**Product**
A double claw clamp that joins two ISO-K vacuum flanges.

**Who needs it and why**
Fitters on chip-making tools join pump lines, valves and chambers with flanges that have no bolt holes. They buy clamps by the dozen and reuse them for years.

**Must fit (ISO 1609)**
- Flanges 95 to 290 mm across (DN63 to DN250).
- Groove in each back face: 2 mm deep, 2.5 to 7.5 mm inside the edge. The rim outside it is up to 2.5 mm wide.
- Groove floor to groove floor, joint tight: 23.9 mm. Over both rims: 27.9 mm.

**Loads and duty**
- The O-ring needs about 5 N per mm. At DN250 it is about 270 mm across and shared by 12 clamps.
- Line pressure from high vacuum to 2.5 bar absolute.
- Normal tightening 10 Nm. The clamp must survive 14 Nm, dry or greased, and stay fit for reuse.

**Handling**
- One person, one common spanner.
- Goes on and off the joint without coming apart.
- At least 2 mm of take-up left on a tight joint.

**Size and mass**
- At most 30 mm wide around the flange, 25 mm out from its edge and 80 mm along the line.
- At most 150 g.

**Environment**
- Clean-room air, alcohol wiping; no rust or flakes.
- Bake-out to 150 °C; liquid nitrogen spills at −196 °C.

**Business**
- 20,000 sets a year, middle price: cost matters, but not above reliability.
- We are a vacuum-fittings firm with our own machine shop and finishing, and the usual outside suppliers of sheet metal, forgings, castings, mouldings, weldments, springs and fasteners.

---

**What the joint asks, and what the spanner does**

The seal asks for little. At DN250 the O-ring needs 5 × π × 270 / 12 ≈ 350 N from each clamp. At 2.5 bar absolute the line is 0.15 MPa above the room, which adds 0.15 × π/4 × 270² / 12 ≈ 720 N. Together that is about 1.1 kN.

The spanner is the real load. With a nut factor of 0.2 on a dry M10 thread, 10 Nm pulls 10 / (0.2 × 0.010) = 5 kN, and 14 Nm pulls 7 kN. I size for 16 Nm, or 8 kN, because spanners overshoot.

The harder problem is that this pull is off-centre. The flange edge lies in front of the screw, and the groove lies further in. With the screw's axis 7.5 mm outside the flange edge, the lips bear about 12.4 mm from the axis. At 8 kN that is 99 Nm, trying to tilt the jaws apart.

**Why the jaws must guide each other**

The simplest layout is two loose jaws on a plain screw, with the screw taking the bending. A 9 mm shank has a section modulus of 72 mm³, so 99 Nm gives nearly 1,400 MPa. To stay at 255 MPa, the yield of the steel chosen below, the shank would have to be about 16 mm thick. That means roughly an M20 thread, whose washer is 37 mm across, and the width limit is 30 mm.

So one jaw has a long head that lies in a channel of the other. When the jaws try to tilt, the heel of the head presses on the channel's floor and the stud presses on the front of its hole. These contacts are some 40 mm apart, so if they took the whole moment, each would carry about 99,000 / 40 ≈ 2.5 kN. A shorter guide would raise that force; the 80 mm limit stops a much longer one.

**One hook bolt instead of two claws and a screw**

The guided head could be a second claw with a separate bolt through it. The head is only about 12 mm wide at the axis, so a 10.5 mm hole would leave less than 1 mm on each side. Head and channel would both have to grow, and the bolt's own head would need holding.

I make hook, head and stud one piece. The head's flat sides, flaring 8° each, keep it from turning in the channel, so one spanner is enough. The set is then four pieces: hook bolt, counter claw, washer and nut.

**Stud and travel**

M8 has a stress area of 36.6 mm², and 8 kN would put 219 MPa in it before any bending. M10 has 58 mm² and sees 138 MPa. Its nut takes a 16 mm spanner, and each turn closes the lips by 1.5 mm.

The head is 28 mm long. On a tight joint its shoulder stands 6.9 mm short of the claw's end block, so the lips can close to 17.0 mm. The thread starts 38.5 mm from the hook end, just low enough for the nut to follow. With a 67 mm bolt, the lips open to 35.6 mm while the whole nut is still on full thread. The rims need 27.9 mm, which is under three turns from tight.

**Close on one side, free on the other**

The backing works only if it touches before the shank bends far. Channel and hole are therefore each set 0.2 mm off the stud's axis, in opposite directions. That leaves 0.05 mm at the heel and 0.05 mm at the front of the hole. The hole has 0.45 mm behind the stud and the channel is open in front, so scatter in these two gaps cannot jam the slide. The head grows by half a degree toward the hook, so its heel makes the contact, at the far end of the lever. Side play there is about 0.45 mm in all.

**Jaws that hook the rim**

Each jaw has a step that stops against the flange edge, a notch for the rim, and a lip that enters the groove. The bolt's lip lies 3.5 to 6.3 mm inside the edge. The claw's lip is wider, so the curved rim of a 95 mm flange comes closer to its corners; it starts at 4 mm for more room.

The bolt's jaw is 7.5 mm thick under the notch, with a modulus of about 134 mm³. At 5 kN, 4.9 mm from the land, it sees 183 MPa. At 8 kN it sees 293 MPa, above the 255 MPa yield, but its full plastic moment of 1.5 × 134 × 255 ≈ 51 Nm still exceeds the 39 Nm applied. At 6.5 mm it would carry only 38.5 Nm and fold.

Each lip's crown is cut back 0.2 mm to a wider flat land, which on the bolt grows from 0.8 to 2 mm. The bolt's land is about 30 mm² and carries 267 MPa at 8 kN.

**Steel for cold and clean rooms**

Plated carbon steel could flake, and turns brittle at −196 °C. A hardened stainless such as 17-4PH would bear more pull but gives up toughness in the cold. Plain 316L, cast as CF3M, stays tough but yields at 205 MPa, so the bolt's jaw would fold at 1.5 × 134 × 205 / 4.9 ≈ 8,400 N, and 14 Nm on greased threads pulls 10 kN. I choose CF3MN, its nitrogen-strengthened casting relative, for both claws, bare, polished and passivated. It costs more, but yields at 255 MPa. Nut and washer are standard 304 parts.

**Casting both claws**

Milling the bolt from bar would start with about 170 g of steel for a piece of roughly 60 g. Forging would leave channel and hole to be finished separately, and their alignment matters here. At 20,000 a year, investment casting pays for its wax dies and gives near-final shapes.

It asks for rounded inside corners, here 0.8 mm at the notch roots, and for walls that fill. The claw's side walls run from 3.4 mm at the block to 2.3 mm at the tail. One core forms channel and hole, so they stay in line. Gates sit on flat faces that are ground: the hook end of the bolt and the washer seat of the claw.

The stud is cast with stock, then turned and threaded on a centre hole. 

The castings get no solution anneal. The low-carbon grade limits carbides, but the pieces cannot be certified to a casting standard that demands the anneal.

**Putting a set together**

Clean the pieces, feed the stud along the channel and through the hole with the lips facing, add the washer and start the nut. Check the grip on a 23.9 mm block and bag the set.

**Check against the brief**

- **Flange fit, 95 to 290 mm:** met; both lips clear the rim and stay within the groove. At 95 mm the rim curves 0.7 mm toward the bolt's lip and 1.3 mm toward the claw's; they have 1 and 1.5 mm.
- **Seal and 2.5 bar:** met; 5 kN at 10 Nm against 1.1 kN needed.
- **14 Nm dry:** to be changed, then tested. I estimate a lasting spread of up to 0.1 mm at the lips after a first tightening to 16 Nm, with shank, notch roots and wall roots yielding locally. Castings with wider gaps will spread more. The shank takes up to 87 × 12/40 ≈ 26 Nm where it leaves the head, 12 mm short of the upper contact; it folds at 9³/6 × 255 ≈ 31 Nm, but at only about 26 Nm with the pull. That leaves no margin, so it needs the change given below for greased threads. Tightening must be repeated, to show years of reuse.
- **14 Nm greased:** to be changed, then tested. A nut factor near 0.14 gives 10 kN, and the bolt's jaw at its least yield bears 51 / 4.9 ≈ 10.4 kN. The margin is thin: a spanner that overshoots to about 14.6 Nm on greased threads would fold the jaw. The shank would fold sooner: it sees 124 × 12/40 ≈ 37 Nm. The head must grow longer, into the 4.9 mm of spare take-up, and the shank thicker. The 255 MPa is also the least yield of annealed castings, which these are not, so bars cast with them and left unannealed must show it. Reuse after 14 Nm greased therefore has to be tested before release; until it passes, greased threads must be held to 10 Nm, which pulls 10 / (0.14 × 0.010) ≈ 7.1 kN.
- **One person, one spanner:** met; 14 Nm is 70 N on a 200 mm spanner. Nothing pushes the jaws open, so the hand does.
- **On and off in one piece:** met; opens to 35.6 mm against 27.9 mm.
- **Take-up:** met; 6.9 mm.
- **Width:** met; 22.8 mm.
- **Out from the edge:** met; under 20 mm with all play taken outward.
- **Length:** met; about 69 mm tight, 75 mm fully closed.
- **Mass:** met; about 125 g.
- **−196 to 150 °C:** to be changed, then tested; CF3MN is austenitic, as 316L is, but the castings get no anneal and need an impact test in the cold. Hot, it isn't shown: by 150 °C such steel loses about a third of its yield, which leaves the jaw some 7 kN, all that 14 Nm pulls dry. Jaw and shank must be sized for that.
- **Clean room:** to be tested. Bare CF3MN has no coating to flake, but stainless threads can gall and shed particles, so the nut is turned slowly. A trace of dry lubricant helps, but raises the pull as grease does. Rust on unannealed castings needs a corrosion test.
- **Middle price:** not costed; casting, machining and polishing must be priced before release.

design.py (build123d, millimetres) builds the pieces and their assembly, and ends with product, the parts list, where each made piece names the folder of its shop programs. Its other words: bodies: what moves as one, the first standing still; joints: a tree, each at 0 in the pose drawn; stops: copies that meet at the end of a range; followers: pushed along until they touch; order: each copy with the way it comes from, and how far; show: about six seconds of the product at work; stands: false if it is held, hung or bolted down; comes_out: pulls right out; pushed: stays until it is moved on; part_of: the larger machine; yearly: how many are made in a year; spec: the ratings, loads, sizes and flows of such a product.

FILE: design.py
"""ISO-K double claw clamp, M10, for flanges DN63 to DN250."""
from math import cos, radians, sin, tan

from build123d import *


# In each piece the stud's axis is z, the jaw stands on z = 0, and the flange lies toward +x.

# ISO 1609 (ISO-K) joint: rim 2.5 wide and 2 high, claw groove to 7.5 inside the edge
FLANGE_D = 95  # DN63, the smallest flange
COLLAR, RING_WEB = 10, 3.9  # flange under the claw, and centring ring
GRIP = 2 * COLLAR + RING_WEB

# ISO 261 thread M10, ISO 4032 nut, ISO 7089 washer
THREAD_D, PITCH = 10, 1.5
NUT_AF, NUT_H, NUT_FACE_D, NUT_CHAMFER_ANGLE, NUT_MOUTH = 16, 8.4, 15.6, 30, 0.4
WASHER_D, WASHER_BORE, WASHER_T = 20, 10.5, 2

# Both jaws: the notch between step and lip takes the ISO 1609 rim, the lip enters the groove
STEP_X, TIP_X = 7.5, 13.8
CROWN = 0.2  # the round of each lip is flattened by this, to a land that bears on the groove's floor
FLARE = 8  # degrees by which each side spreads from the round back
CORNER_R, EDGE_R = 1, 0.8

# Hook bolt
BOLT_LENGTH, HEAD_LENGTH, THREAD_LENGTH = 67, 28, 28.5
THREAD_Z = BOLT_LENGTH - THREAD_LENGTH
HEAD_R, HEAD_TAPER, HEAD_FRONT, RAMP_Z, HOOK_R = 6.1, 0.5, 6, 12.5, 6
LIP_X, LIP_Z, NOTCH_Z = 11, 10.5, 7.5
SHANK_D, THREAD_CHAMFER = 9, 1
RUN_OUT = (THREAD_D - SHANK_D) / 2
CENTRE_D, CENTRE_ANGLE, PILOT_D, PILOT_DEPTH = 3.35, 60, 1.6, 3.4  # DIN 332-A centre hole in the stud's end

# Counter claw
CLAW_LENGTH, CLAW_TAPER = 46, 1.7
BLOCK_R, BLOCK_Z, STEP_Z = 10, 9, 8.5
CLAW_LIP_X, CLAW_LIP_Z, CLAW_NOTCH_Z = 11.5, 9.5, 7  # the wider lip needs more room for the curve of the rim
WALL_ROOT_X, WALL_ROOT_Z, WALL_TAIL_X = 6.5, 10, 3
TAIL_SLANT, TAIL_CORNER_R = 15, 2
NOSE_X, NOSE_R = 15, 3.5
CHEEK_X, CHEEK_ANGLE, CHEEK_R = 10, 30, 2
PLAY = 0.25  # a side, between head and channel, which both stay as cast
HOLE_D = 10.5  # ISO 273 fine clearance for M10, as cast
HOLE_CHAMFER = 0.3  # in the washer's seat
# The pull presses the heel on the channel's floor and the stud on the hole's front. Both lie close, so that the claw
# backs the bolt before the shank bends. Each has room on its other side, so casting scatter cannot jam it
BACKING_GAP = 0.05
CHANNEL_X = PLAY - BACKING_GAP
HOLE_X = BACKING_GAP - (HOLE_D - THREAD_D) / 2

OVER = 20  # sketches that trim a piece reach this far


def wedge(radius, front=OVER):
    """Section of head, channel and claw: a round back that runs into two flaring sides."""
    x, y = -radius * sin(radians(FLARE)), radius * cos(radians(FLARE))
    half = y + (front - x) * tan(radians(FLARE))
    with BuildSketch() as section:
        with BuildLine():
            ThreePointArc((x, y), (-radius, 0), (x, -y))
            Polyline((x, -y), (front, -half), (front, half), (x, y))
        make_face()
    return section.sketch


def outline(*corners):
    """A polygon of corners (u, v), or (u, v, radius) where it is rounded."""
    with BuildSketch() as shape:
        Polygon(*[corner[:2] for corner in corners], align=None)
        for u, v, radius in (corner for corner in corners if len(corner) == 3):
            fillet(shape.vertices().sort_by_distance((u, v, 0))[0], radius)
    return shape.sketch


def sharp_edges(part):
    """The edges at which two faces meet at an angle."""
    normals = {}
    for face in part.faces():
        for edge in face.edges():
            normals.setdefault(edge, []).append(face.normal_at(edge @ 0.5))
    return [edge for edge, pair in normals.items() if pair[0].get_angle(pair[-1]) > 1]


def above_land(lip_z):
    """What is taken off a lip's crown to leave its flat land."""
    with BuildPart() as room:
        with Locations((LIP_X, 0, lip_z)):
            Box(OVER, 2 * OVER, OVER, align=(Align.MIN, Align.CENTER, Align.MIN))
    return room.part


def make_hook_bolt():
    with BuildPart() as bolt:
        # Head, deepest at the heel behind the hook
        with BuildSketch():
            add(wedge(HEAD_R))
        extrude(amount=HEAD_LENGTH, taper=HEAD_TAPER)
        # Hook, lip, notch and step
        with BuildSketch(Plane.XZ):
            add(outline(
                (-OVER, 0), (TIP_X, 0, HOOK_R), (TIP_X, LIP_Z + CROWN, CORNER_R), (LIP_X, LIP_Z + CROWN, CORNER_R),
                (LIP_X, NOTCH_Z, EDGE_R), (STEP_X, NOTCH_Z, EDGE_R), (STEP_X, LIP_Z, CORNER_R),
                (HEAD_FRONT, RAMP_Z, CORNER_R), (HEAD_FRONT, HEAD_LENGTH, CORNER_R), (-OVER, HEAD_LENGTH)))
        extrude(amount=OVER, both=True, mode=Mode.INTERSECT)
        fillet(sharp_edges(bolt.part), EDGE_R)
        # Shank and M10 thread, which is cut and not rolled
        shank, crest = SHANK_D / 2, THREAD_D / 2
        with BuildSketch(Plane.XZ):
            add(outline(
                (0, RAMP_Z), (shank, RAMP_Z), (shank, THREAD_Z - RUN_OUT), (crest, THREAD_Z),
                (crest, BOLT_LENGTH - THREAD_CHAMFER), (crest - THREAD_CHAMFER, BOLT_LENGTH), (0, BOLT_LENGTH)))
        revolve(axis=Axis.Z)
        fillet([edge for edge in sharp_edges(bolt.part) if edge.center().Z < HEAD_LENGTH + EDGE_R], EDGE_R)
        # Land and centre hole
        add(above_land(LIP_Z), mode=Mode.SUBTRACT)
        with Locations((0, 0, BOLT_LENGTH)):
            CounterSinkHole(PILOT_D / 2, CENTRE_D / 2, PILOT_DEPTH, CENTRE_ANGLE)
    return bolt.part


def make_counter_claw():
    with BuildPart() as channel:
        with BuildSketch(Plane.XY.offset(BLOCK_Z)), Locations((CHANNEL_X, 0)):
            add(wedge(HEAD_R + PLAY, (STEP_X + LIP_X) / 2))
        extrude(amount=CLAW_LENGTH)
        fillet(channel.edges().group_by(Axis.Z)[0], EDGE_R)
    with BuildPart() as claw:
        # Body, tapering from the washer's seat to the tail
        with BuildSketch():
            add(wedge(BLOCK_R))
        extrude(amount=CLAW_LENGTH, taper=CLAW_TAPER)
        # Cheeks: the jaw narrows toward its lip
        widest = BLOCK_R / cos(radians(FLARE)) + CHEEK_X * tan(radians(FLARE))
        for side in (1, -1):
            normal = (sin(radians(CHEEK_ANGLE)), side * cos(radians(CHEEK_ANGLE)), 0)
            split(bisect_by=Plane((CHEEK_X, side * widest, 0), z_dir=normal), keep=Keep.BOTTOM)
        fillet(claw.edges().sort_by(lambda edge: abs(edge.center().Y))[-2:], CHEEK_R)
        # Lip, notch, step, falling walls and slanted tail
        crown = CLAW_LIP_Z + CROWN
        tail_back = CLAW_LENGTH - (OVER + WALL_TAIL_X) * tan(radians(TAIL_SLANT))
        with BuildSketch(Plane.XZ):
            add(outline(
                (-OVER, 0), (OVER, 0), (OVER, crown), (CLAW_LIP_X, crown, CORNER_R),
                (CLAW_LIP_X, CLAW_NOTCH_Z, EDGE_R), (STEP_X, CLAW_NOTCH_Z, EDGE_R), (STEP_X, STEP_Z, CORNER_R),
                (WALL_ROOT_X, WALL_ROOT_Z, CORNER_R), (WALL_TAIL_X, CLAW_LENGTH, TAIL_CORNER_R), (-OVER, tail_back)))
        extrude(amount=OVER, both=True, mode=Mode.INTERSECT)
        # Nose, hollowed to follow the flange's groove
        with BuildSketch(Plane.XZ):
            Rectangle(OVER, crown, align=Align.MIN)
            add(outline((0, 0), (NOSE_X, 0, NOSE_R), (TIP_X, crown, CORNER_R), (0, crown)), mode=Mode.SUBTRACT)
        revolve(axis=Axis((STEP_X + FLANGE_D / 2, 0, 0), (0, 0, 1)), mode=Mode.SUBTRACT)
        fillet(sharp_edges(claw.part), EDGE_R)
        # Channel that guides and backs the bolt's head
        add(channel, mode=Mode.SUBTRACT)
        fillet(sharp_edges(claw.part), EDGE_R)
        # Land, and hole for the stud
        add(above_land(CLAW_LIP_Z), mode=Mode.SUBTRACT)
        with Locations((HOLE_X, 0)), Locations(Plane.YX):
            CounterSinkHole(HOLE_D / 2, HOLE_D / 2 + HOLE_CHAMFER, counter_sink_angle=90)
    return claw.part


def make_nut():
    with BuildPart() as nut:
        with BuildSketch():
            RegularPolygon(NUT_AF / 2, 6, major_radius=False)
        extrude(amount=NUT_H)
        bore, face = THREAD_D / 2, NUT_FACE_D / 2
        drop = (WASHER_D / 2 - face) * tan(radians(NUT_CHAMFER_ANGLE))
        with BuildSketch(Plane.XZ) as section:
            add(outline((bore, 0), (face, 0), (WASHER_D / 2, drop), (WASHER_D / 2, NUT_H - drop), (face, NUT_H), (bore, NUT_H)))
            chamfer(section.vertices().group_by(Axis.X)[0], NUT_MOUTH)
        revolve(axis=Axis.Z, mode=Mode.INTERSECT)
    return nut.part


def make_washer():
    with BuildPart() as washer:
        with BuildSketch():
            Circle(WASHER_D / 2)
            Circle(WASHER_BORE / 2, mode=Mode.SUBTRACT)
        extrude(amount=WASHER_T)
    return washer.part


AXIS_Z = 11.4  # half the claw's width
SEAT_Y = LIP_Z + GRIP + CLAW_LIP_Z
NUT_Y = SEAT_Y + WASHER_T
BITE_X = (LIP_X + TIP_X) / 2
CLOSING = SEAT_Y - BLOCK_Z - HEAD_LENGTH  # until the head meets the block
OPENING = BOLT_LENGTH - NUT_Y  # until the nut leaves the stud
STROKE = CLOSING + OPENING - NUT_H - THREAD_CHAMFER  # with the whole nut on full thread
TURN = 360

if __name__ == "__main__":
    assembly = Compound(children=[
        Location((0, 0, AXIS_Z), (-90, 0, 0)) * make_hook_bolt(),  # Hook bolt-1
        Location((0, SEAT_Y, AXIS_Z), (90, 0, 0)) * make_counter_claw(),  # Counter claw-1
        Location((0, SEAT_Y, AXIS_Z), (-90, 0, 0)) * make_washer(),  # Washer-1
        Location((0, NUT_Y, AXIS_Z), (-90, 0, 0)) * make_nut(),  # Nut-1
    ])

product = {
    "name": "ISO-K double claw clamp, M10",
    "yearly": 20000,
    "pieces": {
        # CF3MN is the casting grade of 316L with nitrogen for strength: its low carbon stands in for a solution anneal
        "Hook bolt": {"folder": "hook_bolt", "material": "stainless steel CF3MN", "finish": "polished stainless steel"},
        "Counter claw": {"folder": "counter_claw", "material": "stainless steel CF3MN", "finish": "polished stainless steel"},
        "Washer": {"bought": "ISO7089 M10", "material": "stainless steel 304", "finish": "polished stainless steel"},
        "Nut": {"bought": "ISO4032 M10", "material": "stainless steel 304", "finish": "polished stainless steel"},
    },
    # The washer is loose on the stud, and stays with the claw only while the nut presses it
    "bodies": {"claw": ["Counter claw-1", "Washer-1"], "bolt": ["Hook bolt-1"], "nut": ["Nut-1"]},
    "joints": [
        # The range ends where the nut comes off; from there the bolt pulls right out
        {"name": "grip", "type": "slide", "on": "claw", "moves": "bolt", "at": [0, HEAD_LENGTH, AXIS_Z], "axis": [0, -1, 0],
         "range": [-CLOSING, OPENING], "comes_out": True},
        {"name": "nut", "type": "screw", "on": "bolt", "moves": "nut", "at": [0, NUT_Y, AXIS_Z], "axis": [0, 1, 0],
         "pitch": PITCH, "range": [-CLOSING / PITCH * TURN, OPENING / PITCH * TURN], "comes_out": True},
    ],
    # The nut draws the jaws together; once it is backed off, the hand pulls them apart
    "followers": [{"joint": "grip", "between": ["Nut-1", "Washer-1"], "pushed": True}],
    "stops": [{"joint": "grip", "at": -CLOSING, "between": ["Hook bolt-1", "Counter claw-1"]}],
    "order": [
        {"put": ["Counter claw-1"]},
        {"put": ["Hook bolt-1"], "from": [0, -1, 0], "travel": 70},
        {"put": ["Washer-1"], "from": [0, 1, 0], "travel": 25},
        {"put": ["Nut-1"], "from": [0, 1, 0], "travel": 40},
    ],
    "show": [
        {"move": {"nut": 6 * TURN, "grip": 6 * PITCH}, "seconds": 2},
        {"move": {"nut": -4 * TURN}, "seconds": 3},
        {"move": {"nut": 0, "grip": 0}, "seconds": 1.5},
    ],
    "stands": False,  # it hangs on the flanges that it grips
    "part_of": "ISO-K vacuum flange joint",
    "spec": {
        "mates": [["Hook bolt-1", "ISO-K claw, DN63 to DN250", [BITE_X, LIP_Z, AXIS_Z], [0, 1, 0]],
                  ["Counter claw-1", "ISO-K claw, DN63 to DN250", [BITE_X, LIP_Z + GRIP, AXIS_Z], [0, -1, 0]]],
        "vacuum": [], "wetted": [],  # the clamp stays in room air
        "mbar": 1e-7, "bar": 2.5, "bake_c": 150,  # of the sealed joint, pressures absolute
        "range_c": [-196, 300], "grams": 125,
        "work": [{"drive": "nut", "by": "arm", "out": "grip", "travel": STROKE, "newtons": 5000}],
        "loads": [{"joint": "nut", "newton_metres": 16},
                  {"on": "Hook bolt-1", "newtons": 8000, "way": [0, -1, 0], "at": [BITE_X, LIP_Z, AXIS_Z]},
                  {"on": "Counter claw-1", "newtons": 8000, "way": [0, 1, 0], "at": [BITE_X, LIP_Z + GRIP, AXIS_Z]}],
    },
}
